**Who and why**
A marine research laboratory surveys harbours and reefs. It needs a torpedo-shaped autonomous underwater vehicle on which several teams can try their own instruments.

**In the water**
- Works at 100 m in sea water; proof test at 1.5 times that pressure.
- Cruises at 1.5 m/s for at least 5 hours with a payload aboard; 98 N of static thrust for currents.
- Runs on 48 V and draws at most 600 W.
- Controls yaw, pitch and roll.
- Detects obstacles ahead; measures its depth, its height over the bed and its speed.
- Talks by sound when submerged and by radio when surfaced.
- After a leak alarm or loss of power it surfaces unaided, and leaves nothing harmful on the sea bed.

**On deck**
- Hull 200 mm in diameter, for our cradles.
- Fits a berth 2.2 m long, 0.6 m wide and 0.65 m high.
- At most 55 kg.
- Two people change the payload in 15 minutes with hand tools. A payload carries its own weight in water, and the vehicle also runs without one.
- Charging and data transfer without opening the hull.
- A fin stands a 100 N knock at its tip.

**Making and cost**
- 3 vehicles a year.
- Computer and modem cards follow PC/104.
- The maker is a small machine shop. Its lathe takes work up to 500 mm long, and there is no budget for moulds or dies.
- Aim: €20,000 per vehicle for hull and mechanics, without sensors, batteries and electronics.

The designer's answer:

**A hull that opens but stays dry**

I start with the pressure. 100 m of sea water is 1,025 × 9.81 × 100 = 1.0 MPa, and the proof test is 1.5 MPa. On a 200 mm end that is π × 100² × 1.005 = 32 kN, which pushes the vehicle together. The joints therefore need good faces more than strong screws.

A flooded fairing with separate dry bottles would make payloads easy to change. But it wastes the 200 mm diameter, and every bottle needs wet connectors. I make the hull itself the pressure vessel, in four sections: nose 400 mm, payload 350, centre 650, tail 400. With duct and vanes this comes to 1,962 mm.

The tubes are 6061 aluminium with a 4 mm wall. In the centre section the stiff rings stand 530 mm apart, and the short-cylinder formula gives buckling at about 4 MPa. With 3 mm it gives 2 MPa, only 1.3 times the proof pressure before any ovality or opening is counted. The 4 mm stays.

Between sections, a ring of axial bolts would need a flange where the electronics must slide out, and an outside clamp band would spoil the cradle fit. I choose a bayonet. A spigot with twelve teeth slides in, turns 15°, and four M4 screws stop it from turning back. The shoulders meet from radius 96.3 to 99.5 mm, so 32 kN presses them with 16 MPa. Two O-rings seal in a 188 mm bore. The mouth is 191 mm, so the O-rings never drag over the screw holes. Their squeeze is 0.5 mm in 3.5, or 14 %, because people must turn this joint by hand.

Machining whole sections from thick tube would turn most of the metal into chips. The cost aim favours stock tube with turned end rings. Welding those would distort finished seal faces, so I bond them: a 0.15 mm glue line 12 mm long, with an O-ring behind it. With an ordinary aft ring the centre tube would be 570 mm long, too much for the lathe. A ring with a 110 mm collar brings it down to 480.

**What stands on top, and what drops out**

The acoustic transducer, three antennas, strobe, pinger and charging socket need seven ports. Seven welded bosses on a curved tube would mean seven distorted seats. One oval opening, 172 × 120 mm, takes a welded saddle with a 19 mm wall, finished flat after welding, and a plate carries all seven. A welded cage guards them. I estimate 71 MPa at the ends of the opening at 100 m and 107 MPa in the proof test, where the welded alloy bears 110. This is the tightest place in the hull.

The nose cone is flooded and carries no pressure, so I turn it from acetal, in two pieces because no boring bar reaches the whole depth. Its chin is open for the sonar and altimeter. Behind it a 14 mm aluminium bulkhead closes the dry side.

For the unaided ascent I want a weight that falls when current stops. Lead needs less room, but it would stay on the bed. Stainless shot is harmless: 213 cm³ × 0.61 packing × 7.95 g/cm³ = 1.03 kg, which gives 0.90 kg of lift. It lies in two 40 mm pipes set in a V over a hatch held by a 25 N electromagnet. A spring plunger throws the hatch off the dead magnet. Ashore a thumb screw holds it shut. Forgotten, it would defeat the release, so a 600 mm steel wire, looped round its collar and crimped round the cradle's frame, keeps it ashore: the vehicle can't leave the cradle until the screw is out. The wire still reaches when the nose stands 350 mm further aft, without the payload section, or lies keel up in the cradle to be refilled, which takes 314 mm round the hull.

**Steering and pushing**

Two linked pairs of fins can't control roll, and the propeller reacts with 1.7 N·m. So four fins each get a servo. One fin has 0.0187 m² and gives about 18 N at 15° and 1.5 m/s. I design for 33 N, which it reaches near 2 m/s. The shaft stands about 5 mm ahead of the mean quarter chord, so the servo needs 33 × 0.005 = 0.17 N·m plus friction. If the fin stalls and the lift moves to 40 % of the chord, that becomes about 0.7 N·m. The servo gives 0.5 continuously and 1.5 at stall, so it can hold this only briefly. At 1.5 m/s it would be about 0.4; for faster runs the tail controller must still be made to limit the fins' angle.

Side loads must not reach the servo. The 10 mm stainless shaft runs in two bushes in a cartridge screwed into the tail shell, and a sliding brass coupling passes only torque. A 100 N knock at the tip acts 162 mm beyond the outer bush: 16,200 N·mm / 97 mm³ = 167 MPa, below the roughly 205 MPa yield of annealed 316. An 8 mm shaft would bend.

A motor inside the hull would need a fast-running seal at 1 MPa. I buy a 48 V, 500 W thruster with a magnetically coupled propeller, rated at 98 N. At 2,000 rpm its 1.7 N·m is 356 W at the shaft. It sits in a slit clamp on three posts, inside a flooded tail cone. Fins and duct are printed in PA12, which needs no mould.

**Power, leads and assembly**

At 1.5 m/s the dynamic pressure is 1,153 Pa. The mast alone drags 1,153 × 0.066 × 0.172 = 13 N, and I allow 35 N for everything. At 40 % propulsive efficiency that takes 130 W. With 50 W for electronics and some converter loss I count on 190 W. Ten 110 Wh packs hold 1,100 Wh. Seven lie in the centre and three in the payload section, all below the deck to keep the weight low.

The payload, centre and tail sections each have a chassis of laser-cut plates on two rails, which slides out through a 164 mm passage. Hybrid connectors meet in the middle of the end discs; each plug can swivel 15° while the bayonet turns, and guide pins enter first. Leads that must be plugged in with the chassis half out have loops. The thruster's converter sits on the tail's front disc, which leads its heat to the hull.

Assembly runs in this order: weld, finish the seats, anodise, bond the rings, proof-test. The servo module then goes in from aft, each chassis from the front and the tower from above. Each finished section is coupled to the one behind it, and the nose comes last.

**Against the brief**

- *100 m and proof test:* to be tested. The tower opening has an estimated 3 % in hand at proof pressure; a finite-element sum must confirm this first, or the saddle needs a thicker wall.
- *5 hours at 1.5 m/s:* to be tested; 1,100 / 190 = 5.8 h. For 5 h, a payload's instruments may draw 1,100 / 5 - 190 = 30 W; hungrier ones must bring packs. Without the payload's packs it is about 4 h, and only 2.9 h once the log moves to the centre.
- *98 N thrust:* the thruster's rating, while the fins rest, the modem is silent and any payload's instruments are off; to be tested in the duct. In a current the fins must steer, which leaves 88 N. This stays open: it takes a thruster that gives 98 N on 460 W, or the laboratory's consent, which isn't in yet.
- *48 V, 600 W:* to be tested. Full thrust takes 500 + 40 converter loss + 50 = 590 W, and four stalled servos would add 40 W. So while the tail controller moves a fin, it holds the propeller to 1,900 rpm: 500 × 0.95³ = 429 W, and 429 + 40 + 50 + 40 = 559 W in all. Thrust then falls to 88 N. The modem also takes more when it sends, and for that time the limit is 1,500 rpm, or 211 W and 55 N. The 3 A fuse that the modem shares with its neighbours passes 165 W on full packs: 211 + 40 + 50 + 40 + 165 = 506 W. A payload's instruments start only after the tail controller has slowed the propeller to make room for their peak draw. It also reads the packs' gauges, and slows the propeller further once the whole draw passes 590 W.
- *Yaw, pitch, roll:* to be tested. The weight hangs 10 mm under the buoyancy, so up to 4.9 N·m rights the hull. From rest at full thrust it heels about 20° until the fins bite.
- *Sensing and sound:* met by sonar, altimeter, pressure sensor, velocity log and modem with the payload section on. Without it speed is missed, as the log sits there. The log must therefore move to the centre before release, aft of the tower opening, and two packs from there into its place: still 5.8 h with a payload, but 550 / 190 = 2.9 h without one. Still to be worked out are the strength of the centre tube with a second opening, room on its full deck for the log's electronics, and new places for the keel bars and trim.
- *Radio when surfaced:* to be tested. I expect water 130 mm above the axis; the antennas reach 270 to 316 mm.
- *Unaided ascent:* to be tested. 0.8 kg of trim buoyancy plus 0.9 kg covers about 1.7 litres of leakage. The thumb screw can't go to sea and defeat the release, as its wire ties it to the cradle.
- *Nothing harmful left:* met, steel shot.
- *200 mm hull:* met, but the velocity log stands 10 mm proud below, so no cradle may sit there.
- *Berth:* met, 1,962 × 500 × 566 mm.
- *55 kg:* estimated at 50 kg; to be weighed.
- *Payload change in 15 minutes:* to be tested; eight screws and two turns.
- *Payload carries itself:* to be tested. I estimate 10.6 kg against 11.3 kg displaced. With two packs in place of the 1.3 kg log it becomes 10.6 + 1.8 - 1.3 = 11.1 kg, which leaves only 0.2 kg for instruments. The payload tube must therefore grow before release; each 100 mm displaces 3.2 kg more, and adds about 0.9 kg of tube and chassis. Without it the centre couples straight to the nose, and trim plates come out.
- *Closed-hull charging and data:* met by the tower's socket.
- *100 N fin knock:* to be tested. The shaft holds at 167 MPa, but the fin's wall round it is only about 2.5 mm. At the tip's trailing corner the knock also twists the shaft with 100 × 0.088 = 8.8 N·m, far above the servo's 1.5: a slipping clutch must be added to save its gears.
- *PC/104, 500 mm lathe, no moulds:* met; the cards measure 96 × 90 mm, the longest turned piece 480 mm, and all made pieces are cut, bent or printed.
- *€20,000, 3 vehicles a year:* not costed; prices and the shop's hours must be worked out before release. Stock tube, laser-cut chassis and printed fins serve it.

Another weak spot is the number of single O-rings: on the fin shafts and their cartridges, the nose bulkhead, the velocity log, the tower plate, the transducer, and the fittings screwed into the plate and into both bulkheads. Leak sensors in every section watch for the result. The turning fin shafts wear theirs, so they need a longer cartridge with a second ring.

The changes named above are not yet in the model: it still has the velocity log in the payload section, seven packs in the centre, the short payload tube, fin drives without a slipping clutch, and one O-ring on each fin shaft. The thumb screw's wire isn't modelled either, as it stays with the cradle.

design.py (build123d, millimetres) builds the pieces and their assembly, and ends with product, the parts list, where each made piece names the folder of its shop programs. Its other words: bodies: what moves as one, the first standing still; joins: how the copies of a body hold; joints: a tree, each at 0 in the pose drawn; after: joints that move first; holds_by: the pair that keeps a setting, or hand, or load; stops: copies that meet at the end of a range; followers: pushed along until they touch; cables: drawn only; order: each copy with the way it comes from, and how far; show: about six seconds of the product at work; comes_out: pulls right out; yearly: how many are made in a year; spec: the ratings, loads, sizes and flows of such a product; drives: what moves each axis; balances: it walks, flies, swims or balances. Part 1 of 4:

FILE: design.py
"""A modular autonomous underwater vehicle: nose, payload, centre and tail section, 200 mm across, for 100 m of water."""
import math
from functools import cache

from build123d import *


# ---------------------------------------------------------------- hull
HULL_R, TUBE_WALL = 100, 4  # between the rings the wall buckles at over three times the rated depth
BORE_R = HULL_R - TUBE_WALL
AXIS_Z = FIN_TIP = 250  # the lower rudder's tip is the lowest point
NOSE_L, PAYLOAD_L, CENTRE_L, TAIL_L = 400, 350, 650, 400
PAYLOAD_X = NOSE_L
CENTRE_X = PAYLOAD_X + PAYLOAD_L
TAIL_X = CENTRE_X + CENTRE_L
HULL_L = TAIL_X + TAIL_L
JOINTS_X = (PAYLOAD_X, CENTRE_X, TAIL_X)
QUARTERS, DIAGONALS = (0, 90, 180, 270), (45, 135, 225, 315)
BREAK = 0.5  # chamfer on edges and seams
PITCH = {3: 0.5, 4: 0.7, 5: 0.8, 8: 1.25}
CLEAR = {3: 3.4, 4: 4.5, 5: 5.5, 8: 9}
PIN_D, PIN_WALL, PIN_SLOT = 3, 0.6, 0.36  # slotted spring pin ISO 8752
BLIND = 9.2  # thread depth of the blind M3 and M4 holes

# Section coupling; places are measured aft from the shoulder
MOUTH_R, MOUTH_L, LAND_R, LAND_L = 95.5, 13, 95.4, 11
SEAL_R, SEAL_PLAY = 94, 0.06  # 188 H8/f7
GROOVE_DEEP, GROOVE_WIDE = 2.8, 4.7  # for 3.5 mm cord
JOINT_GROOVES, JOINT_GROOVE_DEEP = (19, 28), 3  # 14 % of squeeze: greased, a joint is pushed home, turned and parted by hand
NECK_R, NECK_FROM, NECK_TO, SPIGOT_L = 89, 37, 44, 52
TEETH, TOOTH_R, TOOTH_W, TOOTH_ROOT = 12, 93.5, 16, 3.5
LOCK_TURN = 180 / TEETH
LUG_R, LUG_FROM, LUG_TO, RELIEF_TO = 89.3, 38, 43.8, 53
GAP_R, GAP_W, GAP_CORNER = 93.8, 27, 5.5
PASSAGE_R = 82  # the chassis slides through
FEMALE_L, DISC_SEAT, FLANGE_END, COLLAR_L = 60, 68, 78, 20
LONG_COLLAR_L, LONG_THROAT_R, THROAT_RAMP = 110, 91, 5  # the centre's male ring is longer, so that its tube fits the lathe
# Rings and tail shell are bonded into the tubes against a shoulder, so their seal faces stay as turned. Each tube's end is faced and bored after welding, in two steps:
# the wider takes the epoxy and the dowel; the narrower centres the ring and takes its O-ring, which goes in ahead of the epoxy and clear of the dowel's hole
BOND_L, GLUE_L, GLUE_R, GLUE_LINE = 20, 12, 97.2, 0.15
BOND_SEAL_R, BOND_LEAD_IN, BOND_GROOVE = 96.7, 1.5, 16.5  # 193.4 H8/f7: it cleans up in a tube whose bore strays by 0.9
BOND_R = GLUE_R - GLUE_LINE
FEMALE_END, MALE_END, LONG_END = FEMALE_L + BOND_L, COLLAR_L + BOND_L, LONG_COLLAR_L + BOND_L
RAMP_R, RAMP_END = 92.5, -6  # a male ring's cone, from the bore of its lap to the passage
DOWEL_D, DOWEL_L, DOWEL_IN = 3, 6, 5  # an aluminium dowel at the keel clocks each ring, and connects it to the tube for the anodes
JOINT_SCREW_S, DISC_SCREW_R, SUNK = 6.5, 85.5, 0.2

# ---------------------------------------------------------------- nose
PARABOLA_L, TIP_R, CONE_WALL, CONE_FLOOR, CONE_SPIGOT = 190, 5, 8, 50, 12
BULKHEAD_X, SEAM_X, SKIRT_R, LAP_R = 244, 260, 95, 94.85
CONE_SCREW_X, CONE_SCREWS = 252, [22.5 + 45 * k for k in range(8)]
PLUG_LAND_R, PLUG_SEAL_R, PLUG_L, PLUG_GROOVE, PLUG_WEB, PLUG_DISH_R = 89.3, 88, 30, 21, 14, 78
WET_SOCKET_Z = 66
VALVE_AT, NOSE_ANODE_AT, ANODE_D, ANODE_T = (38, 57), (-58, -48), 25, 8  # on the bulkhead's wet face
SONAR_X, SONAR_R, SONAR_H, SONAR_SCREW_Y = 165, 28, 60, 24
ALTIMETER_X, ALTIMETER_R, ALTIMETER_END = 94, 20, 198
# The cone's chin is open: the sonar's level beam sweeps 45 degrees to each side through plain water, and the altimeter looks down
WINDOW_FRONT, WINDOW_WIDEST, WINDOW_BACK, WINDOW_HALF, WINDOW_SWEEP, WINDOW_CORNER, WINDOW_TOP = 62, 114, 146, 70, 45, 12, -34
BRACKET_L, BRACKET_W, BRACKET_H, NECK_Z, FLANGE_T, FLANGE_TOP = 126, 60, 48, 7, 8, 46
BRACKET_SCREWS = [(-18, 36), (18, 36)]
ALTIMETER_PLUG_D, ALTIMETER_PLUG_L, ALTIMETER_PLUG_Z = 10, 8, -2
LEAD_HOLE_X, ALTIMETER_SCREW_X, GAUGE_X, GAUGE_R, CLIP_X, CLIP_Z = 226, 136, 188, 10, 172, 15
VEE_X, VEE_APEX, VEE_ANGLE, HOPPER_T, HOPPER_LEDGE_Z = 225, -54, 45, 44, -59  # VEE_X is the outlet's station; the tubes stand in the hopper's middle plane
SHOT_TUBE_D, SHOT_TUBE_WALL, SOCKET_FROM, SOCKET_TO, SHOT_TUBE_L = 40, 1.5, 24, 40, 80  # 40 mm PVC pipe, for 1 kg of steel shot
OUTLET_D, OUTLET_Z, MAGNET_Y, MAGNET_D, MAGNET_H = 20, -78, 30, 20, 15
HOPPER_SCREWS = [(-36, -53), (36, -53)]
HINGE_Y, HINGE_Z, HATCH_T, HATCH_W, HATCH_END, EAR_R, HATCH_SWING = -24, -68, 1.5, 24, 41, 5, 98
LOCK_Y, LOCK_X, LOCK_SCREW_L = 15, 7.5, 8  # the transit screw stands so far ahead of the hatch's middle, the kick-off plunger as far behind
PLUNGER_D, PLUNGER_L, PLUNGER_SUNK, PLUNGER_PIN_D, PLUNGER_STROKE = 4, 10, 0.3, 2.5, 1.5
DROP_WINDOW, DROP_WINDOW_R, DROP_WINDOW_Y = (84, 34), 5.5, 3
VENT_D = 4

# ---------------------------------------------------------------- tower
TOWER_X = 935
OVAL_A, OVAL_B, OVAL_END = 86, 60, 48  # half length, half width, radius at the ends
OVAL_C = OVAL_A - OVAL_END
OVAL_SIDE = (OVAL_C**2 + OVAL_B**2 - OVAL_END**2) / (2 * (OVAL_B - OVAL_END))
SADDLE_TOP, SADDLE_WALL, PLATE_T, PILOT_H = 112, 19, 8, 2
# The saddle is set through the wall and welded outside and inside, and reaches in almost to the chassis, so that it leads the hoop load round the opening:
# 71 MPa at 100 m and 107 in the proof test, where the welded alloy bears 110
SADDLE_FOOT_R, SADDLE_LOW = PASSAGE_R + 0.5, 71
PLATE_TOP = SADDLE_TOP + PLATE_T
GASKET_IN, GASKET_CORD, GASKET_WIDE, GASKET_DEEP = 13, 2.5, 3.4, 1.9
CAGE_IN, FOOT_W, FOOT_T, HOOP_D, HOOP_Z, UPRIGHT_D = 5.5, 11.5, 4, 10, 255, 8
MAST_D, MAST_TOP = 66, 292
TRANSDUCER_H, MAST_WALL, MAST_FLOOR, MAST_BORE = 50, 2.5, 4, 9  # only the mast's head is solid
MAST_THREAD, MAST_PITCH, MAST_THREAD_L, MAST_SEAL_R, MAST_SEAL_L = 62, 1, 10, 31.2, 8
MAST_GROOVE_R, MAST_GROOVE_DEEP = 12.2, 1.5  # in the plate, under the mast's foot
GPS_H, GPS_HEAD_H = 150, 36  # on a stalk behind the mast, above the hoop
TOWER_PORTS = {"mast": (-OVAL_C, 0), "pinger": (8, -26), "satellite": (8, 27), "cellular": (25, 0), "wireless": (36, -21), "tether": (35, 21), "strobe": (57, 0)}

# ---------------------------------------------------------------- velocity log: a flush head under the payload section
LOG_S, WELL_R, WELL_LOW, WELL_TOP, WELL_SEAT, WELL_BORE_R, LOG_FLANGE_R, LOG_SCREW_R = 140, 50, -103, -83, -95, 34, 45, 39.5
LOG_TOP, LOG_GROOVE, WELL_LEAD_IN, WELL_THREAD = -45, -90, 1, 8.2

# ---------------------------------------------------------------- tail; z is measured aft from the hull's end
TAPER_L, TAPER_R1, TAPER_KNEE, TAPER_R2 = 232, 450, -82, 300
SHELL_END = -99
SEAT_R, SEAT_END, SEAT_GROOVES = 63, -121.5, (-116.5, -108.5)
TAIL_FLANGE_R, TAIL_FLANGE_END, TAIL_DISH_R, TAIL_WEB = 71.5, -89, 52, 14
TAIL_WET = SEAT_END + TAIL_WEB
FLANGE_SCREW_R, FLANGE_SCREWS = 67.5, (0, 60, 120, 180, 240, 300)
FAIRING_SCREW_Z, FAIRING_SCREW_R = -94, 77.2
VACUUM_ANGLE, VACUUM_Z, VACUUM_SEAT, VACUUM_POCKET = -45, -128, 82, 22  # ahead of the bulkhead's seals
ANODE_ANGLE, ANODE_POCKET = 135, 26  # under the tail, at the vacuum plug's station and depth
FIN_Z, BOSS_R = -140, 68
ROOT_CHORD, TIP_CHORD, FIN_TRAIL, ROOT_FRONT, ROOT_BACK, FIN_THICK = 127, 100, 88, 103, 71, 0.12
FIN_RANGE = 15
# Fin cartridge and shaft; places are radii from the hull's axis
CARTRIDGE_FOOT, CARTRIDGE_SEAT, CARTRIDGE_TOP, CARTRIDGE_D, CARTRIDGE_THREAD, CARTRIDGE_PITCH = 62.5, 80, 88, 28, 22, 1.5
CLIP_AT, CLIP_GROOVE_W, INNER_BUSH_D, INNER_BUSH_L, OUTER_BUSH_D, OUTER_BUSH_L = 64, 1.1, 16, 6, 12, 8  # circlip DIN 472; the bushes' seats are H7
INNER_BUSH_AT, OUTER_BUSH_AT = CLIP_AT + CLIP_GROOVE_W, CARTRIDGE_TOP - OUTER_BUSH_L
SHAFT_D, SHAFT_END_D, SHAFT_COLLAR_D, SHAFT_COLLAR_L, SHAFT_FLOAT = 10, 8, 13, 2, 0.15
SHAFT_FOOT, SHAFT_TOP, TONGUE_T, TONGUE_TOP, TONGUE_LEAD_IN, CROSS_PIN_AT = 57.5, 132, 3.96, 63, 0.6, 125
TIP_D, TIP_AT, TIP_RAMP, PIN_MOUTH_D = 8, 120, 4, 4  # the pin's hole lies in a thinner tip, which passes through the O-ring without touching; a ramp of 14 degrees leads the ring on
SMALL_GROOVE_DEEP, SMALL_GROOVE_WIDE = 1.6, 2.7  # for 2 mm cord
HEAD_GROOVE, HEAD_PLAY, SHAFT_GROOVE, SPANNER_R = 81.7, 0.03, 75.5, 9.5
LEAD_IN_D, LEAD_IN_AT, LEAD_IN_W = 30, 86.6, 0.8  # the mouth of its seat, with 30 degrees for the O-ring
# Servo module
SERVO_L, SERVO_W, SERVO_EARS, SERVO_EAR_T, SERVO_HOLES, SERVO_UP, SERVO_DOWN, SERVO_AXIS = 40.5, 20, 54.5, 2.5, (49.5, 10), 10, 26.7, 10
SERVO_MID = SERVO_AXIS - SERVO_L / 2
FRAME_HALF, FRAME_T, FRAME_HOLE_R, FRAME_SCREW, FRAME_CORNER, SPACER_L, SPACER_D = 38, 8, 22, 24, 12, 41.5, 10
HUB_D, HUB_TOP, HUB_SCREW_Y, COUPLING_H, SLOT_W, SLOT_FLOOR = 22, 54.6, 7, 7, 4, 57
COUPLING_FLOAT, SHOULDER_D, SHOULDER_L, SHOULDER_HEAD_D, SHOULDER_HEAD_H, SHOULDER_THREAD_L = 0.6, 4, 4, 6, 3, 4  # the coupling is an Oldham disc on two shoulder screws
# Thruster
POD_R, POD_FRONT, POD_END, PROPELLER_R, PROPELLER_Z, BLADES, BLADE_LEAD = 27, -78, 62, 58, 90, 4, 100
CLAMP_R, CLAMP_T, POST_R, POSTS, SLIT_W, PINCH_Y, PINCH_SEAT = 46, 16, 38, (60, 180, 300), 3, 36, -9
CLAMP_Z = TAIL_WET + SPACER_L
CLAMP_TURN = Rot(0, 0, 90)  # its screw faces the keel
FLOOD_D, BLEED_D, BLEED_Z = 12, 3, -86
DUCT_FRONT, DUCT_END, INLET_R, OUTLET_R, THROAT_R = 47, 137, 75, 61.5, 59.5
COLLAR_R, COLLAR_FRONT, DUCT_SCREW_Z = 31.5, 36, 41.5
VANE_FRONT, VANE_END, VANE_T, VANE_SLOT, VANE_LAP = 117, 162, 2, 2.3, 146
VANE_SCREW_R, VANE_SCREW_Z, VANE_EAR_R, VANE_EAR_T = 55, 141, 4, 6  # the vanes come out to free the propeller

# ---------------------------------------------------------------- chassis; s is measured aft from a section's front face
DISC_T, FRONT_DISC_R, AFT_DISC_R = 3, 89, 81.7
CONNECTOR_D, CONNECTOR_FLAT, CONNECTOR_NUT_H = 26, 11.5, 4
WAVE_BORE, WAVE_D, WAVE_T, WAVE_H = 26.4, 31.6, 0.4, 1.6  # a wave washer, 3 high when free, holds each plug at the angle where it was left
GUIDE_R, GUIDES, GUIDE_PIN_D, GUIDE_PIN_L, GUIDE_FOOT_D, GUIDE_FOOT_L = 42, (90, 250), 5, 24, 8, 11  # the pins enter before the connectors meet
# The anodes' path: an earth lead runs dry from a tag on the nose bulkhead through the couplings' tenth contact to a tag on each front disc, whose bare rim is screwed to its ring's bare seat
EARTH_AT, NOSE_EARTH_AT, TAG_T, TAG_D, TAG_W, TAG_L = (30, -40), (55, 30), 0.3, 5.5, 3, 12
GUIDE_SLOT_W, GUIDE_STOP_PLAY = 6, 0.05  # the slot's end stops the turn with the screw holes in line
RUNNER_ANGLE, RUNNER_W, RUNNER_T, RUNNER_FOOT, RUNNER_STEP, RUNNER_NOSE = 42, 6, 4, 8, 35, 14  # the angle is from the keel
RAIL, RAIL_Y, DECK_T = 10, 72, 3
DECK_TOP = RAIL + DECK_T
DECK_WINDOW = (70, 60)  # under the boards
TRAY_R, TRAY_T = RAIL_Y + RAIL / 2, 1.5
NOTCH_L, NOTCH_W, TAB_W, TAB_Y, TAB_PLAY = 26, 92, 12, 18, 0.2
PACK_L, PACK_PLUG_Y, LINK_WINDOW = 50, -56, (36, 20)  # the deck is open over each link between two packs
FOAM_T, FOAM_FITTED, CUSHION_W, CUSHION_ANGLE, END_CUSHION, END_CUSHION_Z = 2, 1.4, 25, 45, (60, 40), -44  # foam takes up the packs' play
TRIM_Z, TRIM_T, TRIM_TOP, TRIM_CHAMBER, TRIM_ROD_L, NUT_H = -54, 10, -40, 130, 150, 6.8
# Trim: level and 0.8 kg light in sea water, so that the tower stands in air; two plates more leave 0.3 kg, and all five come out for a pool.
# The keel bars put the weight 10 mm under the centre of buoyancy: 4.9 N m right the hull against the propeller's 1.7.
TRIM_PLATES, TRIM_SET, NOSE_PLATES, NOSE_TRIM_X = 3, 50, 2, 385
KEELS, KEEL_W, KEEL_T, KEEL_ANGLE = {"payload": (205, 105), "centre": (195, 250)}, 30, 12, 17  # where a section's two bars begin, and their length
SLUG_D, SLUG_L, SLUG_S = 30, 30, 120
BOARD_L, BOARD_W, BOARD_T = 95.89, 90.17, 1.6  # PC/104
BOARD_HOLES = [(a - BOARD_L / 2, b - BOARD_W / 2) for a, b in ((5.08, 5.08), (5.08, 85.09), (90.81, 7.62), (90.81, 81.28))]  # PC/104, from above, with the bus edge forward
LOW_STANDOFF, HIGH_STANDOFF = 8, 15.24  # PC/104
LEVELS = [DECK_TOP + LOW_STANDOFF + k * (HIGH_STANDOFF + BOARD_T) for k in range(3)]
RAIL_END = {"payload": PAYLOAD_L + SPIGOT_L - DISC_T, "centre": CENTRE_L + SPIGOT_L - DISC_T, "tail": 210}
SECTION_X = {"payload": PAYLOAD_X, "centre": CENTRE_X, "tail": TAIL_X}
PACKS = {"payload": (196, 3), "centre": (111, 7)}  # the first pack's place, and how many
TRIM_S = PACKS["centre"][0] + PACKS["centre"][1] * PACK_L + FOAM_FITTED + DISC_T
DIVIDERS = {name: [first - FOAM_FITTED - DISC_T, first + count * PACK_L + FOAM_FITTED] + [TRIM_S + TRIM_CHAMBER] * (name == "centre") for name, (first, count) in PACKS.items()}
PAYLOAD_STACK, COMMS_STACK, MODEM_STACK, COMPUTER_STACK, POWER_STACK, TAIL_STACK, DRIVE_STACK = 305, 185, 295, 405, 615, 150, 161
STACKS = {"payload": [PAYLOAD_STACK], "centre": [COMMS_STACK, MODEM_STACK, COMPUTER_STACK, POWER_STACK], "tail": [TAIL_STACK]}
FOOT_L, FOOT_H = 9, 3  # the two screw feet of a boxed unit
UNITS = {  # length, width and height; then where the units stand: s, y, turn
    "log": (70, 84, 30), "inertial": (44, 38, 24), "compass": (30, 30, 14), "block": (40, 16, 22), "isolator": (44, 26, 18), "tower": (24, 60, 22), "reserve": (74, 44, 19), "reed": (24, 8, 9)}
DECK_UNITS = {"payload": [("log", 204, 0, 90), ("block", 120, -57, 0), ("isolator", 128, -31, 0)],
              "centre": [("inertial", 486, 4, 90), ("compass", 534, 4, 90), ("reed", 580, 57, 0), ("tower", 123, 0, 90)], "tail": []}
BRICK, BRICK_PITCH, BRICK_Z = (61, 58, 13), (50.8, 48.3), 46.5  # half brick, on the tail's front disc
SHELF_UNITS = [("reserve", 0, 0), ("reed", 0, -31)]
CHAIN_SLOT = {"payload": 172, "centre": 483}
GROMMET_D, GROMMET_BORE, GROMMET_FLANGE, GROMMET_LIP, GROMMET_THROAT = 20, 15, 25, 2, 18.5
LEAK_L, LEAK_W, PAD_T = 34, 16, 2
LEAKS_X = (350, PAYLOAD_X + 229, CENTRE_X + 125, TAIL_X + 115)
# Plugs on the boards: place along the edge, and the edge (-1 port, 1 starboard)
CONTROLLER_PLUGS = {"bus in": (-22, 1), "bus out": (22, 1), "leak": (0, 1), "supply": (-33, -1), "reserve": (-24, -1), "load": (-14.5, -1), "serial": (1, -1), "drive": (24, -1)}
CONTROLLER_OFF_PLUG = 27  # across the aft edge
POWER_PLUGS = {"packs": (-25, -1), "forward": (-3, -1), "aft": (22, -1), "charge": (-5, 1)}
POWER_FRONT_PLUGS = {"local": -26, "start": -12, "stop": 2, "trip": 30}  # across the front edge
DRIVE_FRONT_PLUGS = {"power": -25, "system": -5, "control": 22}
FUSES_AT = {"packs": (-21, -20), "charge": (15, 34), "system": (25, -10)}
PEG_IN, PEG_D, FUSE_PEG_D = 8.85, 3, 2.4  # the pegs of the Mega-Fit sockets and of the fuse holders
LOCK_PEG_IN, LOCK_PEG_PITCH = 2.8, 17  # the two board locks of the aft lead's socket
DRIVE_SERVO_PLUGS, DRIVE_THRUSTER_PLUG = (-14, -26, 14, 26), (24, -1)  # across the aft edge; on a long edge


# ================================================================ frames and features
def sin(angle):
    return math.sin(math.radians(angle))


def cos(angle):
    return math.cos(math.radians(angle))


def station(x):
    """On the hull's axis: z points aft, y up, x to starboard."""
    return Location(Plane((x, 0, AXIS_Z), x_dir=(0, 1, 0), z_dir=(1, 0, 0)))


def level(x, y=0, z=0):
    """Upright, measured from the hull's axis."""
    return Pos(x, y, AXIS_Z + z)


def clock(angle, r):
    return r * sin(angle), r * cos(angle)


def radial(angle, r, z):
    """At a station: z points outward, at an angle from the top; x points aft."""
    return Location(Plane((*clock(angle, r), z), x_dir=(0, 0, 1), z_dir=(*clock(angle, 1), 0)))


def facing(point, way):
    """At a point, with z pointing out of the face."""
    return Location(Plane(point, z_dir=way))


AHEAD, PORT, STARBOARD, DOWN = (0, 0, -1), (-1, 0, 0), (1, 0, 0), Rot(180, 0, 0)
UP = (Align.CENTER, Align.CENTER, Align.MIN)
BELOW = (Align.CENTER, Align.CENTER, Align.MAX)


def half_section(outline):
    """A lathe section through points (r, z). A list of three points in it is an arc, a longer list a curve."""
    runs = [run if isinstance(run, list) else [run] for run in outline]
    with BuildSketch(Plane.XZ, mode=Mode.PRIVATE) as section:
        with BuildLine():
            for run, following in zip(runs, runs[1:] + runs[:1]):
                if len(run) == 3:
                    ThreePointArc(*run)
                elif len(run) > 3:
                    Spline(*run)
                if math.dist(run[-1], following[0]) > 1e-6:
                    Line(run[-1], following[0])
        make_face()
    return section.sketch


def backward(outline):
    return [run[::-1] if isinstance(run, list) else run for run in outline[::-1]]


def turned(outside, inside=()):
    """The section between two outlines that both run along +z; without an inside it is solid."""
    return half_section(list(outside) + backward(list(inside)))


def groove(r0, r1, z, width):
    return half_section([(r0, z), (r1, z), (r1, z + width), (r0, z + width)])


@cache
def tapped(d, depth=BLIND):
    """A blind thread below z = 0, with the core drill's run-out and point."""
    core, end = (d - PITCH[d]) / 2, depth + 1.6 * PITCH[d]
    with BuildPart(mode=Mode.PRIVATE) as hole:
        revolve(half_section([(0, 0.5), (d / 2, 0.5), (d / 2, -depth), (core, -depth), (core, -end), (0, -end - 0.6 * core)]), Axis.Z)
    return hole.part


@cache
def countersunk(d, depth):
    """A clearance hole below z = 0 for a screw to ISO 10642."""
    head, bore = 1.12 * d, CLEAR[d] / 2
    with BuildPart(mode=Mode.PRIVATE) as hole:
        revolve(half_section([(0, 3), (head + 3, 3), (bore, bore - head), (bore, -depth), (0, -depth)]), Axis.Z)
    return hole.part


DOWEL_DEEP = DOWEL_L - (HULL_R - BOND_R) + 0.2


@cache
def dowel_hole():
    """Reamed below a bonded lap's z = 0, with the drill's run-out and point."""
    core, end = DOWEL_D / 2 - 0.05, DOWEL_DEEP + 0.5
    with BuildPart(mode=Mode.PRIVATE) as hole:
        revolve(half_section([(0, 0.5), (DOWEL_D / 2, 0.5), (DOWEL_D / 2, -DOWEL_DEEP), (core, -DOWEL_DEEP), (core, -end), (0, -end - 0.6 * core)]), Axis.Z)
    return hole.part


def oval(inset=0):
    """The tower's outline of four arcs, or a line inside it."""
    turn = oval_turn()
    x, y = OVAL_C + (OVAL_END - inset) * cos(turn), (OVAL_END - inset) * sin(turn)
    with BuildSketch(mode=Mode.PRIVATE) as outline:
        with BuildLine():
            for side in (1, -1):
                ThreePointArc((side * x, -y), (side * (OVAL_A - inset), 0), (side * x, y))
                ThreePointArc((x, side * y), (0, side * (OVAL_B - inset)), (-x, side * y))
        make_face()
    return outline.sketch


def oval_turn():
    """Half the angle of the oval's end arcs."""
    return math.degrees(math.atan2(OVAL_SIDE - OVAL_B, OVAL_C))


def on_oval(angle):
    """Four points on the cage's line, at an angle round the end arcs or, past them, round the side arcs."""
    if angle <= oval_turn():
        x, y = OVAL_C + (OVAL_END - CAGE_IN) * cos(angle), (OVAL_END - CAGE_IN) * sin(angle)
    else:
        x, y = (OVAL_SIDE - CAGE_IN) * cos(angle), OVAL_B - OVAL_SIDE + (OVAL_SIDE - CAGE_IN) * sin(angle)
    return [(a * x, b * y) for a in (-1, 1) for b in (-1, 1)]


TOWER_SCREWS = on_oval(36) + on_oval(76)
UPRIGHTS = on_oval(70) + [(side * (OVAL_A - CAGE_IN), 0) for side in (-1, 1)]


# ================================================================ section couplings
SPIGOT_OUTSIDE = [(HULL_R, -BREAK), (HULL_R - BREAK, 0), (LAND_R, 0), (LAND_R, LAND_L), (SEAL_R - SEAL_PLAY, LAND_L + 1.5), (SEAL_R - SEAL_PLAY, NECK_FROM + 2),
                  (TOOTH_R, NECK_FROM + 3), (TOOTH_R, SPIGOT_L - 1), (TOOTH_R - 1, SPIGOT_L)]
SPIGOT_INSIDE = [(PASSAGE_R, SPIGOT_L - 1), (PASSAGE_R + 1, SPIGOT_L)]
SPIGOT_GROOVES = [(SEAL_R - JOINT_GROOVE_DEEP, s, GROOVE_WIDE) for s in JOINT_GROOVES] + [(NECK_R, NECK_FROM, NECK_TO - NECK_FROM)]
SPIGOT_THREADS = [radial(a, LAND_R, JOINT_SCREW_S) for a in QUARTERS]
JOINT_SCREWS = [radial(a, HULL_R - SUNK, JOINT_SCREW_S) for a in QUARTERS]
DISC_SCREWS = [clock(a, DISC_SCREW_R) for a in DIAGONALS]
MALE_INSIDE = [(RAMP_R, -MALE_END), (PASSAGE_R, RAMP_END)]
LONG_THROAT = [(LONG_THROAT_R, -LONG_END), (LONG_THROAT_R, -LONG_COLLAR_L)]
LONG_ROOM = [(BORE_R, THROAT_RAMP - LONG_COLLAR_L), (BORE_R, -MALE_END), (PASSAGE_R, RAMP_END)]
FEMALE_OUTSIDE = [(HULL_R - BREAK, 0), (HULL_R, BREAK), (HULL_R, FEMALE_L - BREAK), (HULL_R - BREAK, FEMALE_L)]
FEMALE_INSIDE = [(MOUTH_R + 0.8, 0), (MOUTH_R, 0.8), (MOUTH_R, MOUTH_L), (SEAL_R, MOUTH_L + 4), (SEAL_R, LUG_FROM), (LUG_R, LUG_FROM), (LUG_R, DISC_SEAT),
                 (PASSAGE_R + 1, DISC_SEAT), (PASSAGE_R, DISC_SEAT + 1)]
FEMALE_BACK = [(PASSAGE_R, FLANGE_END), (RAMP_R, FLANGE_END), (RAMP_R, FEMALE_END)]


def lap(shoulder, way):
    """The outside of a bonded lap, which runs aft (1) or forward (-1) from its shoulder."""
    pilot = BOND_SEAL_R - SEAL_PLAY
    steps = [(BOND_R, 0), (BOND_R, GLUE_L), (pilot, GLUE_L + BREAK), (pilot, BOND_L - BREAK), (pilot - BREAK, BOND_L)]
    return [(r, shoulder + way * s) for r, s in steps][::way]


def lap_groove(shoulder, way):
    return BOND_SEAL_R - SMALL_GROOVE_DEEP, shoulder + way * BOND_GROOVE - SMALL_GROOVE_WIDE / 2, SMALL_GROOVE_WIDE


def cut_lap(shoulder, way):
    """A lap's seal groove and dowel hole."""
    root, z, width = lap_groove(shoulder, way)
    revolve(groove(root, HULL_R, z, width), Axis.Z, mode=Mode.SUBTRACT)
    with Locations(lap_dowel(shoulder, way)):
        add(dowel_hole(), mode=Mode.SUBTRACT)


def lap_dowel(shoulder, way):
    return radial(180, BOND_R, shoulder + way * DOWEL_IN)


def male_collar(length):
    return [*lap(-length, -1), (HULL_R - BREAK, -length), (HULL_R, BREAK - length)]


def spigot_gap():
    """The gap between two teeth of a spigot, about the x axis."""
    apex, far = TOOTH_W / 2 / sin(LOCK_TURN), 80
    with BuildSketch(mode=Mode.PRIVATE) as gap:
        Polygon((apex, 0), (apex + far * cos(LOCK_TURN), -far * sin(LOCK_TURN)), (apex + far * cos(LOCK_TURN), far * sin(LOCK_TURN)), align=None)
        Circle(NECK_R + 0.1, mode=Mode.SUBTRACT)
        fillet(gap.vertices().group_by(Axis.X)[0], TOOTH_ROOT)
    return gap.sketch


def mouth_gap():
    """The gap that lets a tooth into the female ring, about the x axis."""
    with BuildSketch(mode=Mode.PRIVATE) as gap:
        with Locations((GAP_R, 0)):
            Rectangle(40, GAP_W)
        Circle(GAP_R, mode=Mode.INTERSECT)
        fillet(gap.vertices().group_by(Axis.X)[-1], GAP_CORNER)
    return gap.sketch


def cut_spigot():
    """Seal grooves, neck, teeth and screw holes of a male end."""
    for root, s, width in SPIGOT_GROOVES:
        revolve(groove(root, HULL_R, s, width), Axis.Z, mode=Mode.SUBTRACT)
    with BuildSketch(Plane.XY.offset(NECK_TO - 1), mode=Mode.PRIVATE) as gaps:
        with PolarLocations(0, TEETH, LOCK_TURN):
            add(spigot_gap())
    extrude(gaps.sketch, SPIGOT_L, dir=(0, 0, 1), mode=Mode.SUBTRACT)
    with Locations(*SPIGOT_THREADS):
        add(tapped(4), mode=Mode.SUBTRACT)


def male_ring(collar, inside):
    with BuildPart() as ring:
        revolve(turned(male_collar(collar) + SPIGOT_OUTSIDE, inside + SPIGOT_INSIDE), Axis.Z)
        cut_spigot()
        cut_lap(-collar, -1)
    return ring.part


def make_male_ring():
    return male_ring(COLLAR_L, MALE_INSIDE)


def make_long_male_ring():
    return male_ring(LONG_COLLAR_L, LONG_THROAT + LONG_ROOM)


def make_female_ring():
    with BuildPart() as ring:
        revolve(turned(FEMALE_OUTSIDE + lap(FEMALE_L, 1), FEMALE_INSIDE + FEMALE_BACK), Axis.Z)
        revolve(groove(PASSAGE_R, SEAL_R, LUG_TO, RELIEF_TO - LUG_TO), Axis.Z, mode=Mode.SUBTRACT)  # the teeth turn in here
        with BuildSketch(Plane.XY.offset(LUG_FROM - 1)):
            with PolarLocations(0, TEETH, LOCK_TURN):
                add(mouth_gap())
        extrude(amount=LUG_TO - LUG_FROM + 2, mode=Mode.SUBTRACT)
        with Locations(*JOINT_SCREWS):
            add(countersunk(4, 6), mode=Mode.SUBTRACT)
        with Locations(*[(*at, DISC_SEAT) for at in DISC_SCREWS]):
            Cylinder(1.5, FLANGE_END - DISC_SEAT, align=UP, mode=Mode.SUBTRACT)
        cut_lap(FEMALE_L, 1)
    return ring.part


# ================================================================ hull tubes: upright, x aft from the section's front face
TUBE_END = {"payload": PAYLOAD_L - COLLAR_L, "centre": CENTRE_L - LONG_COLLAR_L, "tail": TAIL_L - TAPER_L}
WELD_PLAY = 0.1  # round well and saddle
WELL_HOLE_R = WELL_R + WELD_PLAY


def tube_dowels(section):
    return [facing((s, 0, -HULL_R), (0, 0, -1)) for s in (FEMALE_L + DOWEL_IN, TUBE_END[section] - DOWEL_IN)]


def tube_mouth(end, way):
    """The bored end of a tube, which runs aft (1) or forward (-1) from its face."""
    steps = [(GLUE_R + 0.3, 0), (GLUE_R, 0.3), (GLUE_R, GLUE_L), (BOND_SEAL_R, GLUE_L + BOND_LEAD_IN), (BOND_SEAL_R, BOND_L + BREAK), (BORE_R, BOND_L + BREAK + BOND_SEAL_R - BORE_R)]
    return [(r, end + way * s) for r, s in steps][::way]


def hull_tube(section):
    end = TUBE_END[section]
    revolve(Rot(0, 90, 0) * turned([(HULL_R, FEMALE_L), (HULL_R, end)], tube_mouth(FEMALE_L, 1) + tube_mouth(end, -1)), Axis.X)
    with Locations(*tube_dowels(section)):
        Hole(DOWEL_D / 2, TUBE_WALL + 1)


def make_payload_tube():
    with BuildPart() as tube:
        hull_tube("payload")
        with Locations((LOG_S, 0, 0)):
            Cylinder(WELL_HOLE_R, HULL_R + 1, align=BELOW, mode=Mode.SUBTRACT)
    return tube.part


def make_centre_tube():
    with BuildPart() as tube:
        hull_tube("centre")
        with BuildSketch():
            with Locations((TOWER_X - CENTRE_X, 0)):
                add(oval(-WELD_PLAY))
        extrude(amount=HULL_R + 1, mode=Mode.SUBTRACT)
    return tube.part


def make_tail_tube():
    with BuildPart() as tube:
        hull_tube("tail")
    return tube.part


def runner(section):
    """From ring to ring, level with their passage: the chassis slides on two of them. Leak water and leads pass under the arches. x runs aft, y is the radius."""
    shoulder, sole = {"payload": PAYLOAD_L, "centre": CENTRE_L}[section], BORE_R - 0.1
    start, end, nose = FEMALE_END + 0.5, shoulder - MALE_END - 0.5, shoulder - RUNNER_NOSE
    floors = [(start, end)] if section == "payload" else [(start, shoulder - LONG_END - 2), (shoulder - LONG_COLLAR_L + THROAT_RAMP + 2, end)]  # one arch spans the long ring's lap
    feet = [foot for first, last in floors for foot in spread(first, last - RUNNER_FOOT, RUNNER_STEP)]
    with BuildPart() as skid:
        with BuildSketch():
            Polygon((start, sole), (start, PASSAGE_R + 0.5), (start + 2, PASSAGE_R), (nose - 3, PASSAGE_R), (nose, PASSAGE_R + 0.8), (nose, PASSAGE_R + 1.8), (end, RAMP_R - 0.3), (end, sole), align=None)
            for foot, following in zip(feet, feet[1:]):
                with Locations((foot + RUNNER_FOOT, PASSAGE_R + RUNNER_T)):
                    RectangleRounded(following - foot - RUNNER_FOOT, 20, 2, align=(Align.MIN, Align.MIN), mode=Mode.SUBTRACT)
        extrude(amount=RUNNER_W)
    return skid.part


def make_payload_runner():
    return runner("payload")


def make_centre_runner():
    return runner("centre")


def keel(section):
    with BuildPart() as bar:
        Box(KEELS[section][1], KEEL_W, KEEL_T, align=(Align.MIN, Align.CENTER, Align.CENTER))
    return bar.part


def make_payload_keel():
    return keel("payload")


def make_centre_keel():
    return keel("centre")


WELL_OUTSIDE = [(WELL_R - BREAK, WELL_LOW), (WELL_R, WELL_LOW + BREAK), (WELL_R, WELL_TOP - 1), (WELL_R - 1, WELL_TOP)]
WELL_INSIDE = [(LOG_FLANGE_R + 0.7, WELL_LOW), (LOG_FLANGE_R + 0.2, WELL_LOW + BREAK), (LOG_FLANGE_R + 0.2, WELL_SEAT), (WELL_BORE_R + WELL_LEAD_IN, WELL_SEAT),
               (WELL_BORE_R, WELL_SEAT + WELL_LEAD_IN * math.sqrt(3)), (WELL_BORE_R, WELL_TOP)]
LOG_SCREWS = [clock(a, LOG_SCREW_R) for a in FLANGE_SCREWS]
WELL_THREADS = [facing((*at, WELL_SEAT), AHEAD) for at in LOG_SCREWS]


def make_log_well():
    with BuildPart() as well:
        revolve(turned(WELL_OUTSIDE, WELL_INSIDE), Axis.Z)
        with Locations(*WELL_THREADS):
            add(tapped(3, WELL_THREAD), mode=Mode.SUBTRACT)
    return well.part


def make_log_head():
    piston = WELL_BORE_R - SEAL_PLAY
    with BuildPart() as head:
        revolve(half_section([(0, WELL_LOW - 7), (14, WELL_LOW - 7), (35, WELL_LOW), (LOG_FLANGE_R, WELL_LOW), (LOG_FLANGE_R, WELL_SEAT), (piston, WELL_SEAT), (piston, WELL_TOP),
                              (piston - 2, WELL_TOP + 4), (piston - 2, LOG_TOP - 8), (7, LOG_TOP - 8), (7, LOG_TOP), (0, LOG_TOP)]), Axis.Z)
        revolve(groove(WELL_BORE_R - SMALL_GROOVE_DEEP, WELL_BORE_R, LOG_GROOVE, SMALL_GROOVE_WIDE), Axis.Z, mode=Mode.SUBTRACT)
        with Locations(*[facing((*clock(a, 24.5), WELL_LOW - 3.5), (*clock(a, 1), -3)) for a in DIAGONALS]):
            Cylinder(9.5, 2)  # the four beams
        with Locations(*[facing((*at, WELL_LOW), AHEAD) for at in LOG_SCREWS]):
            CounterBoreHole(CLEAR[3] / 2, 3.1, 3.2, 9)
    return head.part


# ================================================================ nose
def parabola(start, wall=0):
    """The Myring nose from x = start to the full diameter."""
    places = [start + (PARABOLA_L - start) * k / 12 for k in range(13)]
    return [(HULL_R - wall - (HULL_R - TIP_R) * (1 - x / PARABOLA_L) ** 2, x) for x in places]


CONE_END = PARABOLA_L + CONE_SPIGOT
CONE_OUTSIDE = [(0, 0), parabola(0), (SKIRT_R - 0.05, PARABOLA_L), (SKIRT_R - 0.05, CONE_END - BREAK), (SKIRT_R - 0.55, CONE_END)]
CONE_INSIDE = [(0, CONE_FLOOR), parabola(CONE_FLOOR, CONE_WALL), (HULL_R - CONE_WALL, CONE_END)]
SKIRT_OUTSIDE = [(HULL_R, PARABOLA_L), (HULL_R, SEAM_X - BREAK), (HULL_R - BREAK, SEAM_X)]
SKIRT_INSIDE = [(SKIRT_R + BREAK, PARABOLA_L), (SKIRT_R, PARABOLA_L + BREAK), (SKIRT_R, SEAM_X - 0.8), (SKIRT_R + 0.8, SEAM_X)]
SKIRT_SCREWS = [radial(a, HULL_R - SUNK, CONE_SCREW_X) for a in CONE_SCREWS]
SKIRT_VENT = radial(0, HULL_R, VEE_X)


def sonar_window():
    """A fan ahead of the sonar, seen from below: x is across the hull and y along it."""
    back = WINDOW_HALF - (WINDOW_BACK - WINDOW_WIDEST) * sin(WINDOW_SWEEP) / cos(WINDOW_SWEEP)
    with BuildSketch(mode=Mode.PRIVATE) as fan:
        with BuildLine():
            ThreePointArc((-WINDOW_HALF, WINDOW_WIDEST), (0, WINDOW_FRONT), (WINDOW_HALF, WINDOW_WIDEST))
            Polyline((WINDOW_HALF, WINDOW_WIDEST), (back, WINDOW_BACK), (-back, WINDOW_BACK), (-WINDOW_HALF, WINDOW_WIDEST))
        make_face()
        fillet(fan.vertices(), WINDOW_CORNER)
    return fan.sketch


def make_nose_cone():
    # Cone and skirt are turned apart and spin-welded into one, as no boring bar reaches the whole depth
    with BuildPart() as cone:
        revolve(turned(CONE_OUTSIDE, CONE_INSIDE), Axis.Z)
        with BuildSketch(Plane.XZ.offset(-WINDOW_TOP)):
            add(sonar_window())
        extrude(amount=HULL_R, mode=Mode.SUBTRACT)
    return cone.part


def make_nose_skirt():
    with BuildPart() as skirt:
        revolve(turned(SKIRT_OUTSIDE, SKIRT_INSIDE), Axis.Z)
        with Locations(*SKIRT_SCREWS):
            add(countersunk(4, 6), mode=Mode.SUBTRACT)
        with Locations(SKIRT_VENT):  # the cone floods through its windows, and vents here
            Hole(VENT_D / 2, 10)
        with BuildSketch(Plane.XZ):
            with Locations((DROP_WINDOW_Y, VEE_X)):
                RectangleRounded(*DROP_WINDOW, DROP_WINDOW_R)
        extrude(amount=HULL_R + 1, mode=Mode.SUBTRACT)
    return skirt.part


SHELL_FRONT, SHELL_SEAM = BULKHEAD_X - NOSE_L, SEAM_X - NOSE_L
NOSE_SHELL_OUTSIDE = [(LAP_R - 1, SHELL_FRONT), (LAP_R, SHELL_FRONT + 1), (LAP_R, SHELL_SEAM), (HULL_R - BREAK, SHELL_SEAM), (HULL_R, SHELL_SEAM + BREAK), *SPIGOT_OUTSIDE]
NOSE_SHELL_SEAT = [(PLUG_LAND_R + BREAK, SHELL_FRONT), (PLUG_LAND_R, SHELL_FRONT + BREAK), (PLUG_LAND_R, SHELL_FRONT + 15), (PLUG_SEAL_R, SHELL_FRONT + 19), (PLUG_SEAL_R, SHELL_FRONT + PLUG_L),
                   (PLUG_SEAL_R - 2, SHELL_FRONT + PLUG_L), (PLUG_SEAL_R - 2, SHELL_FRONT + PLUG_L + 4)]
NOSE_SHELL_ROOM = [(BORE_R, SHELL_FRONT + PLUG_L + 22), (BORE_R, -24), (PASSAGE_R, RAMP_END)]
LAP_THREADS = [radial(a, LAP_R, CONE_SCREW_X - NOSE_L) for a in CONE_SCREWS]
PLUG_SCREWS = [radial(a, LAP_R - SUNK, CONE_SCREW_X - NOSE_L) for a in DIAGONALS]


def make_nose_shell():
    with BuildPart() as shell:
        revolve(turned(NOSE_SHELL_OUTSIDE, NOSE_SHELL_SEAT + NOSE_SHELL_ROOM + SPIGOT_INSIDE), Axis.Z)
        cut_spigot()
        with Locations(*LAP_THREADS):
            Hole(2, 7)
        with Locations(*PLUG_SCREWS):
            add(countersunk(4, 7), mode=Mode.SUBTRACT)
    return shell.part


RAIL_ENDS = [(side * RAIL_Y, RAIL / 2) for side in (-1, 1)]
NOSE_BOARD = Location(Plane((0, 0, PLUG_WEB), x_dir=(0, -1, 0), z_dir=(0, 0, 1)))
PLUG_OUTSIDE = [(0, 0), (PLUG_LAND_R - 0.6, 0), (PLUG_LAND_R - 0.1, BREAK), (PLUG_LAND_R - 0.1, 13), (PLUG_SEAL_R - SEAL_PLAY, 14.5), (PLUG_SEAL_R - SEAL_PLAY, PLUG_L - 1), (PLUG_SEAL_R - 1, PLUG_L)]
PLUG_INSIDE = [(0, PLUG_WEB), (PLUG_DISH_R, PLUG_WEB), (PLUG_DISH_R, PLUG_L - BREAK), (PLUG_DISH_R + BREAK, PLUG_L)]
PLUG_RIM_THREADS = [radial(a, PLUG_LAND_R - 0.1, CONE_SCREW_X - BULKHEAD_X) for a in DIAGONALS]
PLUG_WET_THREADS = [facing((*at, 0), AHEAD) for at in (*BRACKET_SCREWS, *HOPPER_SCREWS, NOSE_ANODE_AT)]
PLUG_PORTS = [(0, WET_SOCKET_Z), VALVE_AT]
PLUG_POST_THREADS = [Pos(*at, PLUG_WEB) for at in RAIL_ENDS]
PLUG_BOARD_THREADS = [NOSE_BOARD * Pos(*at) for at in BOARD_HOLES]
PLUG_EARTH_THREAD = Pos(*NOSE_EARTH_AT, PLUG_WEB)
WET_THREAD, WET_PITCH, PORT_THREAD, PORT_PITCH = 16, 1.5, 10, 1


def make_nose_bulkhead():
    with BuildPart() as bulkhead:
        revolve(turned(PLUG_OUTSIDE, PLUG_INSIDE), Axis.Z)
        revolve(groove(PLUG_SEAL_R - GROOVE_DEEP, HULL_R, PLUG_GROOVE, GROOVE_WIDE), Axis.Z, mode=Mode.SUBTRACT)
        with Locations(*PLUG_RIM_THREADS, *PLUG_WET_THREADS, *PLUG_POST_THREADS):
            add(tapped(4), mode=Mode.SUBTRACT)
        with Locations(*PLUG_BOARD_THREADS, PLUG_EARTH_THREAD):
            add(tapped(3), mode=Mode.SUBTRACT)
        with Locations(*PLUG_PORTS):
            Cylinder(WET_THREAD / 2, PLUG_WEB, align=UP, mode=Mode.SUBTRACT)
    return bulkhead.part


POST_D, POST_L = 10, NOSE_L + SPIGOT_L - DISC_T - BULKHEAD_X - PLUG_WEB
POST_THREADS = [facing((0, 0, 0), AHEAD), Pos(0, 0, POST_L)]
END_THREAD = 11


def make_nose_post():
    with BuildPart() as post:
        Cylinder(POST_D / 2, POST_L, align=UP)
        with Locations(*POST_THREADS):
            add(tapped(4, END_THREAD), mode=Mode.SUBTRACT)
    return post.part


# The wet pieces of the nose have their z = 0 on the bulkhead's face.
SONAR_SCREWS = [facing((side * SONAR_SCREW_Y, BRACKET_H / 2, SONAR_X - BULKHEAD_X), (0, 1, 0)) for side in (-1, 1)]
ALTIMETER_SCREW = facing((BRACKET_W / 2, 0, ALTIMETER_SCREW_X - BULKHEAD_X), STARBOARD)
CLIP_SCREW = facing((-BRACKET_W / 2, CLIP_Z, CLIP_X - BULKHEAD_X), PORT)
BRACKET_BORE_D, LEAD_HOLE_D = 40.2, 12

def make_sensor_bracket():
    stop, half = ALTIMETER_END - BULKHEAD_X, BRACKET_H / 2
    with BuildPart() as bracket:
        with BuildSketch(Plane.ZY):
            Polygon((-BRACKET_L, -half), (stop, -half), (stop, NECK_Z), (0, NECK_Z), (0, FLANGE_TOP), (-FLANGE_T, FLANGE_TOP), (-FLANGE_T, half), (-BRACKET_L, half), align=None)
        extrude(amount=BRACKET_W / 2, both=True)
        with Locations((0, 0, stop)):
            Cylinder(BRACKET_BORE_D / 2, BRACKET_L, align=BELOW, mode=Mode.SUBTRACT)
        with Locations(*BRACKET_SCREWS):
            Hole(CLEAR[4] / 2, FLANGE_T + 1)
        with Locations(*SONAR_SCREWS):
            Hole(CLEAR[4] / 2, BRACKET_H + 1)
        with Locations(facing((0, half, LEAD_HOLE_X - BULKHEAD_X), (0, 1, 0))):
            Hole(LEAD_HOLE_D / 2, half)
        with Locations(ALTIMETER_SCREW):
            Hole(2, 12)
        with Locations(CLIP_SCREW):
            add(tapped(4), mode=Mode.SUBTRACT)
    return bracket.part


def make_altimeter():
    head = ALTIMETER_X - BULKHEAD_X
    with BuildPart() as altimeter:
        with Locations((0, 0, head)):
            Cylinder(ALTIMETER_R, ALTIMETER_END - ALTIMETER_X, align=UP)
        with Locations(facing((0, 22, head), (0, -1, 0))):
            Cone(ALTIMETER_R - 3, ALTIMETER_R + 1, 46, align=UP)
            Cylinder(ALTIMETER_R - 4, 74, align=UP)
        with Locations(facing((0, -26, head), (0, -1, 0))):
            Cylinder(ALTIMETER_R, 26, align=UP)  # the transducer looks down
        with Locations((0, ALTIMETER_PLUG_Z, ALTIMETER_END - BULKHEAD_X)):
            Cylinder(ALTIMETER_PLUG_D / 2, ALTIMETER_PLUG_L, align=UP)  # its wet-mate socket
    return altimeter.part


def make_sonar():
    with BuildPart() as sonar:  # z = 0 is its foot; it hangs upside down
        Cylinder(SONAR_R, SONAR_H, align=UP)
        fillet(sonar.edges().group_by(Axis.Z)[-1], 16)
        revolve(groove(SONAR_R - 1, SONAR_R, 32, 2), Axis.Z, mode=Mode.SUBTRACT)
        with Locations(facing((SONAR_R - 2, 0, 22), STARBOARD)):
            Cylinder(6, 9, align=UP)
        with Locations(*[(side * SONAR_SCREW_Y, 0) for side in (-1, 1)]):
            Cylinder(2, BLIND, align=UP, mode=Mode.SUBTRACT)
    return sonar.part


GAUGE_LOW, GAUGE_TOP = -46, 48


def make_pressure_sensor():
    with BuildPart() as sensor:
        revolve(half_section([(0, GAUGE_LOW), (GAUGE_R - 2, GAUGE_LOW), (GAUGE_R, GAUGE_LOW + 2), (GAUGE_R, GAUGE_TOP - 16), (5, GAUGE_TOP - 12), (5, GAUGE_TOP), (0, GAUGE_TOP)]), Axis.Z)
        with Locations((0, 0, GAUGE_LOW)):
            Hole(2, 4)
    return sensor.part


CLIP_BAND = 2


def make_sensor_clip():
    reach = GAUGE_X - CLIP_X
    with BuildPart() as clip:
        with BuildSketch():
            Circle(GAUGE_R + CLIP_BAND)
            with Locations((0, GAUGE_R)):
                Rectangle(reach + 6, CLIP_BAND, align=(Align.MAX, Align.MIN))
            Circle(GAUGE_R, mode=Mode.SUBTRACT)
        extrude(amount=6, both=True)
        with Locations(facing((-reach, GAUGE_R, 0), (0, -1, 0))):
            Hole(CLEAR[4] / 2, 3)
    return clip.part


VEE_Z = VEE_X - BULKHEAD_X
ARMS = [facing((0, VEE_APEX, -HOPPER_T / 2), (*clock(side * VEE_ANGLE, 1), 0)) for side in (-1, 1)]
MAGNET_SCREW = Pos(MAGNET_Y, OUTLET_Z + 5, 0)
MAGNET_LEAD_Z, MAGNET_SLOT_W = OUTLET_Z + 11.5, 4
LOCK, KICK = (facing((LOCK_Y, OUTLET_Z, VEE_Z + side * LOCK_X), (0, -1, 0)) for side in (-1, 1))
SHOT_R = SHOT_TUBE_D / 2 - SHOT_TUBE_WALL
BUNG_R = SHOT_R + 0.2


def shot_room(length, outlet):
    """The V that the shot fills, and its outlet."""
    with BuildPart(mode=Mode.PRIVATE) as room:
        with Locations(ARMS[0]):
            Cylinder(SHOT_R, length, align=UP)
            Sphere(SHOT_R)
        split(bisect_by=Plane.YZ, keep=Keep.BOTTOM)
        mirror(about=Plane.YZ)
        with Locations(facing((0, VEE_APEX, VEE_Z), (0, -1, 0))):
            Cylinder(OUTLET_D / 2, outlet, align=UP)
    return room.part


def make_ballast_hopper():
    half, throat = HOPPER_T / 2, 17
    x, y = clock(VEE_ANGLE, SOCKET_TO)
    outer = (x + half * cos(VEE_ANGLE), VEE_APEX + y - half * sin(VEE_ANGLE))
    inner = (x - half * cos(VEE_ANGLE), VEE_APEX + y + half * sin(VEE_ANGLE))
    with BuildPart() as hopper:
        with BuildSketch():
            Polygon((-throat, OUTLET_Z), (outer[0], OUTLET_Z), outer, inner, (0, VEE_APEX + half / sin(VEE_ANGLE)), (-inner[0], inner[1]), (-outer[0], outer[1]),
                    (-outer[0], HOPPER_LEDGE_Z), (HINGE_Y + 1, HOPPER_LEDGE_Z), (-throat, HINGE_Z + 1), align=None)
        extrude(amount=-HOPPER_T)
        with BuildSketch(Plane.XY.offset(VEE_Z)):  # the hatch's lug
            with Locations((HINGE_Y, HINGE_Z)):
                Circle(EAR_R)
                with Locations((0, -EAR_R)):
                    Rectangle(8, 15, align=(Align.MIN, Align.MIN))
        extrude(amount=HATCH_W / 2 + HATCH_T - 0.5, both=True)
        add(shot_room(SOCKET_TO, VEE_APEX - OUTLET_Z + 1), mode=Mode.SUBTRACT)
        with Locations(*[arm * Pos(0, 0, SOCKET_FROM) for arm in ARMS]):
            Cylinder(SHOT_TUBE_D / 2 + 0.15, SOCKET_TO, align=UP, mode=Mode.SUBTRACT)
        with Locations(facing((MAGNET_Y, OUTLET_Z, VEE_Z), (0, -1, 0))):
            Hole(MAGNET_D / 2 + 0.15, MAGNET_H)
        with Locations(MAGNET_SCREW):
            CounterBoreHole(CLEAR[3] / 2, 2, 4, 12)  # for a heat-set insert
        with BuildSketch(Plane.XY.offset(-HOPPER_T)):  # the magnet's lead slides up this slot
            with Locations((MAGNET_Y, OUTLET_Z)):
                SlotCenterToCenter(2 * (MAGNET_LEAD_Z - OUTLET_Z), MAGNET_SLOT_W, rotation=90)
        extrude(amount=HOPPER_T + VEE_Z - MAGNET_D / 2 + 3, mode=Mode.SUBTRACT)
        with Locations(LOCK):
            CounterBoreHole(CLEAR[4] / 2, 2.5, 6, LOCK_SCREW_L)  # for a heat-set insert
        with Locations(KICK):
            Hole(PLUNGER_D / 2 + 0.15, PLUNGER_L + PLUNGER_SUNK)
        with Locations(*HOPPER_SCREWS):
            Hole(CLEAR[4] / 2, HOPPER_T + 1)
        with Locations((HINGE_Y, HINGE_Z)):
            Hole(PIN_D / 2, HOPPER_T)
    return hopper.part


def make_ballast_tube():
    with BuildPart() as tube:
        Cylinder(SHOT_TUBE_D / 2, SHOT_TUBE_L, align=UP)
        Hole(SHOT_R, SHOT_TUBE_L)
    return tube.part


def make_tube_plug():
    with BuildPart() as plug:
        revolve(half_section([(0.8, -4), (SHOT_R - 1, -4), (BUNG_R, -3), (BUNG_R, 0), (SHOT_TUBE_D / 2, 0), (SHOT_TUBE_D / 2 - 1, 2),
                              (4, 2), (4, 8), (6.5, 9), (6.5, 12), (0.8, 12)]), Axis.Z)
    return plug.part


def make_steel_shot():
    with BuildPart() as shot:
        add(shot_room(SOCKET_FROM + SHOT_TUBE_L - 5, VEE_APEX - OUTLET_Z))
    return shot.part


def make_holding_magnet():
    with BuildPart() as magnet:
        Cylinder(MAGNET_D / 2, MAGNET_H, align=UP)
        revolve(groove(4, 8, 0, 0.4), Axis.Z, mode=Mode.SUBTRACT)  # the potted coil between the poles
    return magnet.part


def make_plunger_body():
    with BuildPart() as body:  # its mouth is z = 0
        Cylinder(PLUNGER_D / 2, PLUNGER_L, align=BELOW)
        Hole(PLUNGER_PIN_D / 2 + 0.05, PLUNGER_L - 1)
    return body.part


def make_plunger_pin():
    with BuildPart() as pin:  # its tip is z = 0
        Cylinder(PLUNGER_PIN_D / 2, PLUNGER_L / 2, align=BELOW)
        fillet(pin.edges().group_by(Axis.Z)[-1], 0.4 * PLUNGER_PIN_D)
    return pin.part


def make_transit_screw():
    head_d, disc_h, height = 16, 3.5, 9.5  # DIN 464 M4
    with BuildPart() as screw:
        with Locations((0, 0, height)):
            Cylinder(head_d / 2, disc_h, align=BELOW)
        chamfer(screw.edges().filter_by(GeomType.CIRCLE), 0.4)
        with Locations((0, 0, height - disc_h / 2)), PolarLocations(head_d / 2, 46):
            Box(0.6, 0.6, disc_h, rotation=(0, 0, 45), mode=Mode.SUBTRACT)  # knurl
        revolve(half_section([*shank(4, LOCK_SCREW_L), (2, 0), (4, 0), (4, height - 1), (0, height - 1)]), Axis.Z)
    return screw.part


EAR_HOLE_D, HATCH_HOLE = 3.8, (LOCK_Y - HINGE_Y, LOCK_X)  # the painted ears swing clear of the spring pin, which is up to 3.5 thick outside its lug (ISO 8752)


def make_ballast_hatch():
    # The origin lies on the hinge; x runs to the free end and z is up.
    drop, half = OUTLET_Z - HINGE_Z, HATCH_W / 2
    with BuildPart() as hatch:
        with BuildSketch(Plane.YZ) as section:
            with Locations((0, drop - HATCH_T)):
                RectangleRounded(HATCH_W + 4 * HATCH_T, 40, 2 * HATCH_T, align=(Align.CENTER, Align.MIN))
            with Locations((0, drop)):
                RectangleRounded(HATCH_W + 2 * HATCH_T, 40, HATCH_T, align=(Align.CENTER, Align.MIN), mode=Mode.SUBTRACT)
        extrude(amount=EAR_R, both=True)
        with BuildSketch(Plane.XZ):
            Circle(EAR_R)
            Rectangle(2 * EAR_R, 20, align=(Align.CENTER, Align.MAX))
            Circle(EAR_HOLE_D / 2, mode=Mode.SUBTRACT)
        extrude(amount=HATCH_W, both=True, mode=Mode.INTERSECT)
        with BuildSketch(Plane.XY.offset(drop)) as plate:
            Rectangle(HATCH_END - HINGE_Y, 2 * half, align=(Align.MIN, Align.CENTER))
            fillet(plate.vertices().group_by(Axis.X)[-1], 6)
            with Locations(HATCH_HOLE):
                Circle(CLEAR[4] / 2, mode=Mode.SUBTRACT)
        extrude(amount=-HATCH_T)
    return hatch.part


# ================================================================ tower: upright, z from the hull's axis
def make_tower_saddle():
    with BuildPart() as saddle:
        with BuildSketch(Plane.XY.offset(SADDLE_TOP)):
            add(oval())
            add(oval(SADDLE_WALL), mode=Mode.SUBTRACT)
        extrude(amount=SADDLE_LOW - SADDLE_TOP)
        Cylinder(SADDLE_FOOT_R, 4 * OVAL_A, rotation=(0, 90, 0), mode=Mode.SUBTRACT)
        with BuildSketch(Plane.XY.offset(SADDLE_TOP)):
            add(oval(GASKET_IN - GASKET_WIDE / 2))
            add(oval(GASKET_IN + GASKET_WIDE / 2), mode=Mode.SUBTRACT)
        extrude(amount=-GASKET_DEEP, mode=Mode.SUBTRACT)
        with Locations(*[(*at, SADDLE_TOP) for at in TOWER_SCREWS]):
            add(tapped(4), mode=Mode.SUBTRACT)
    return saddle.part
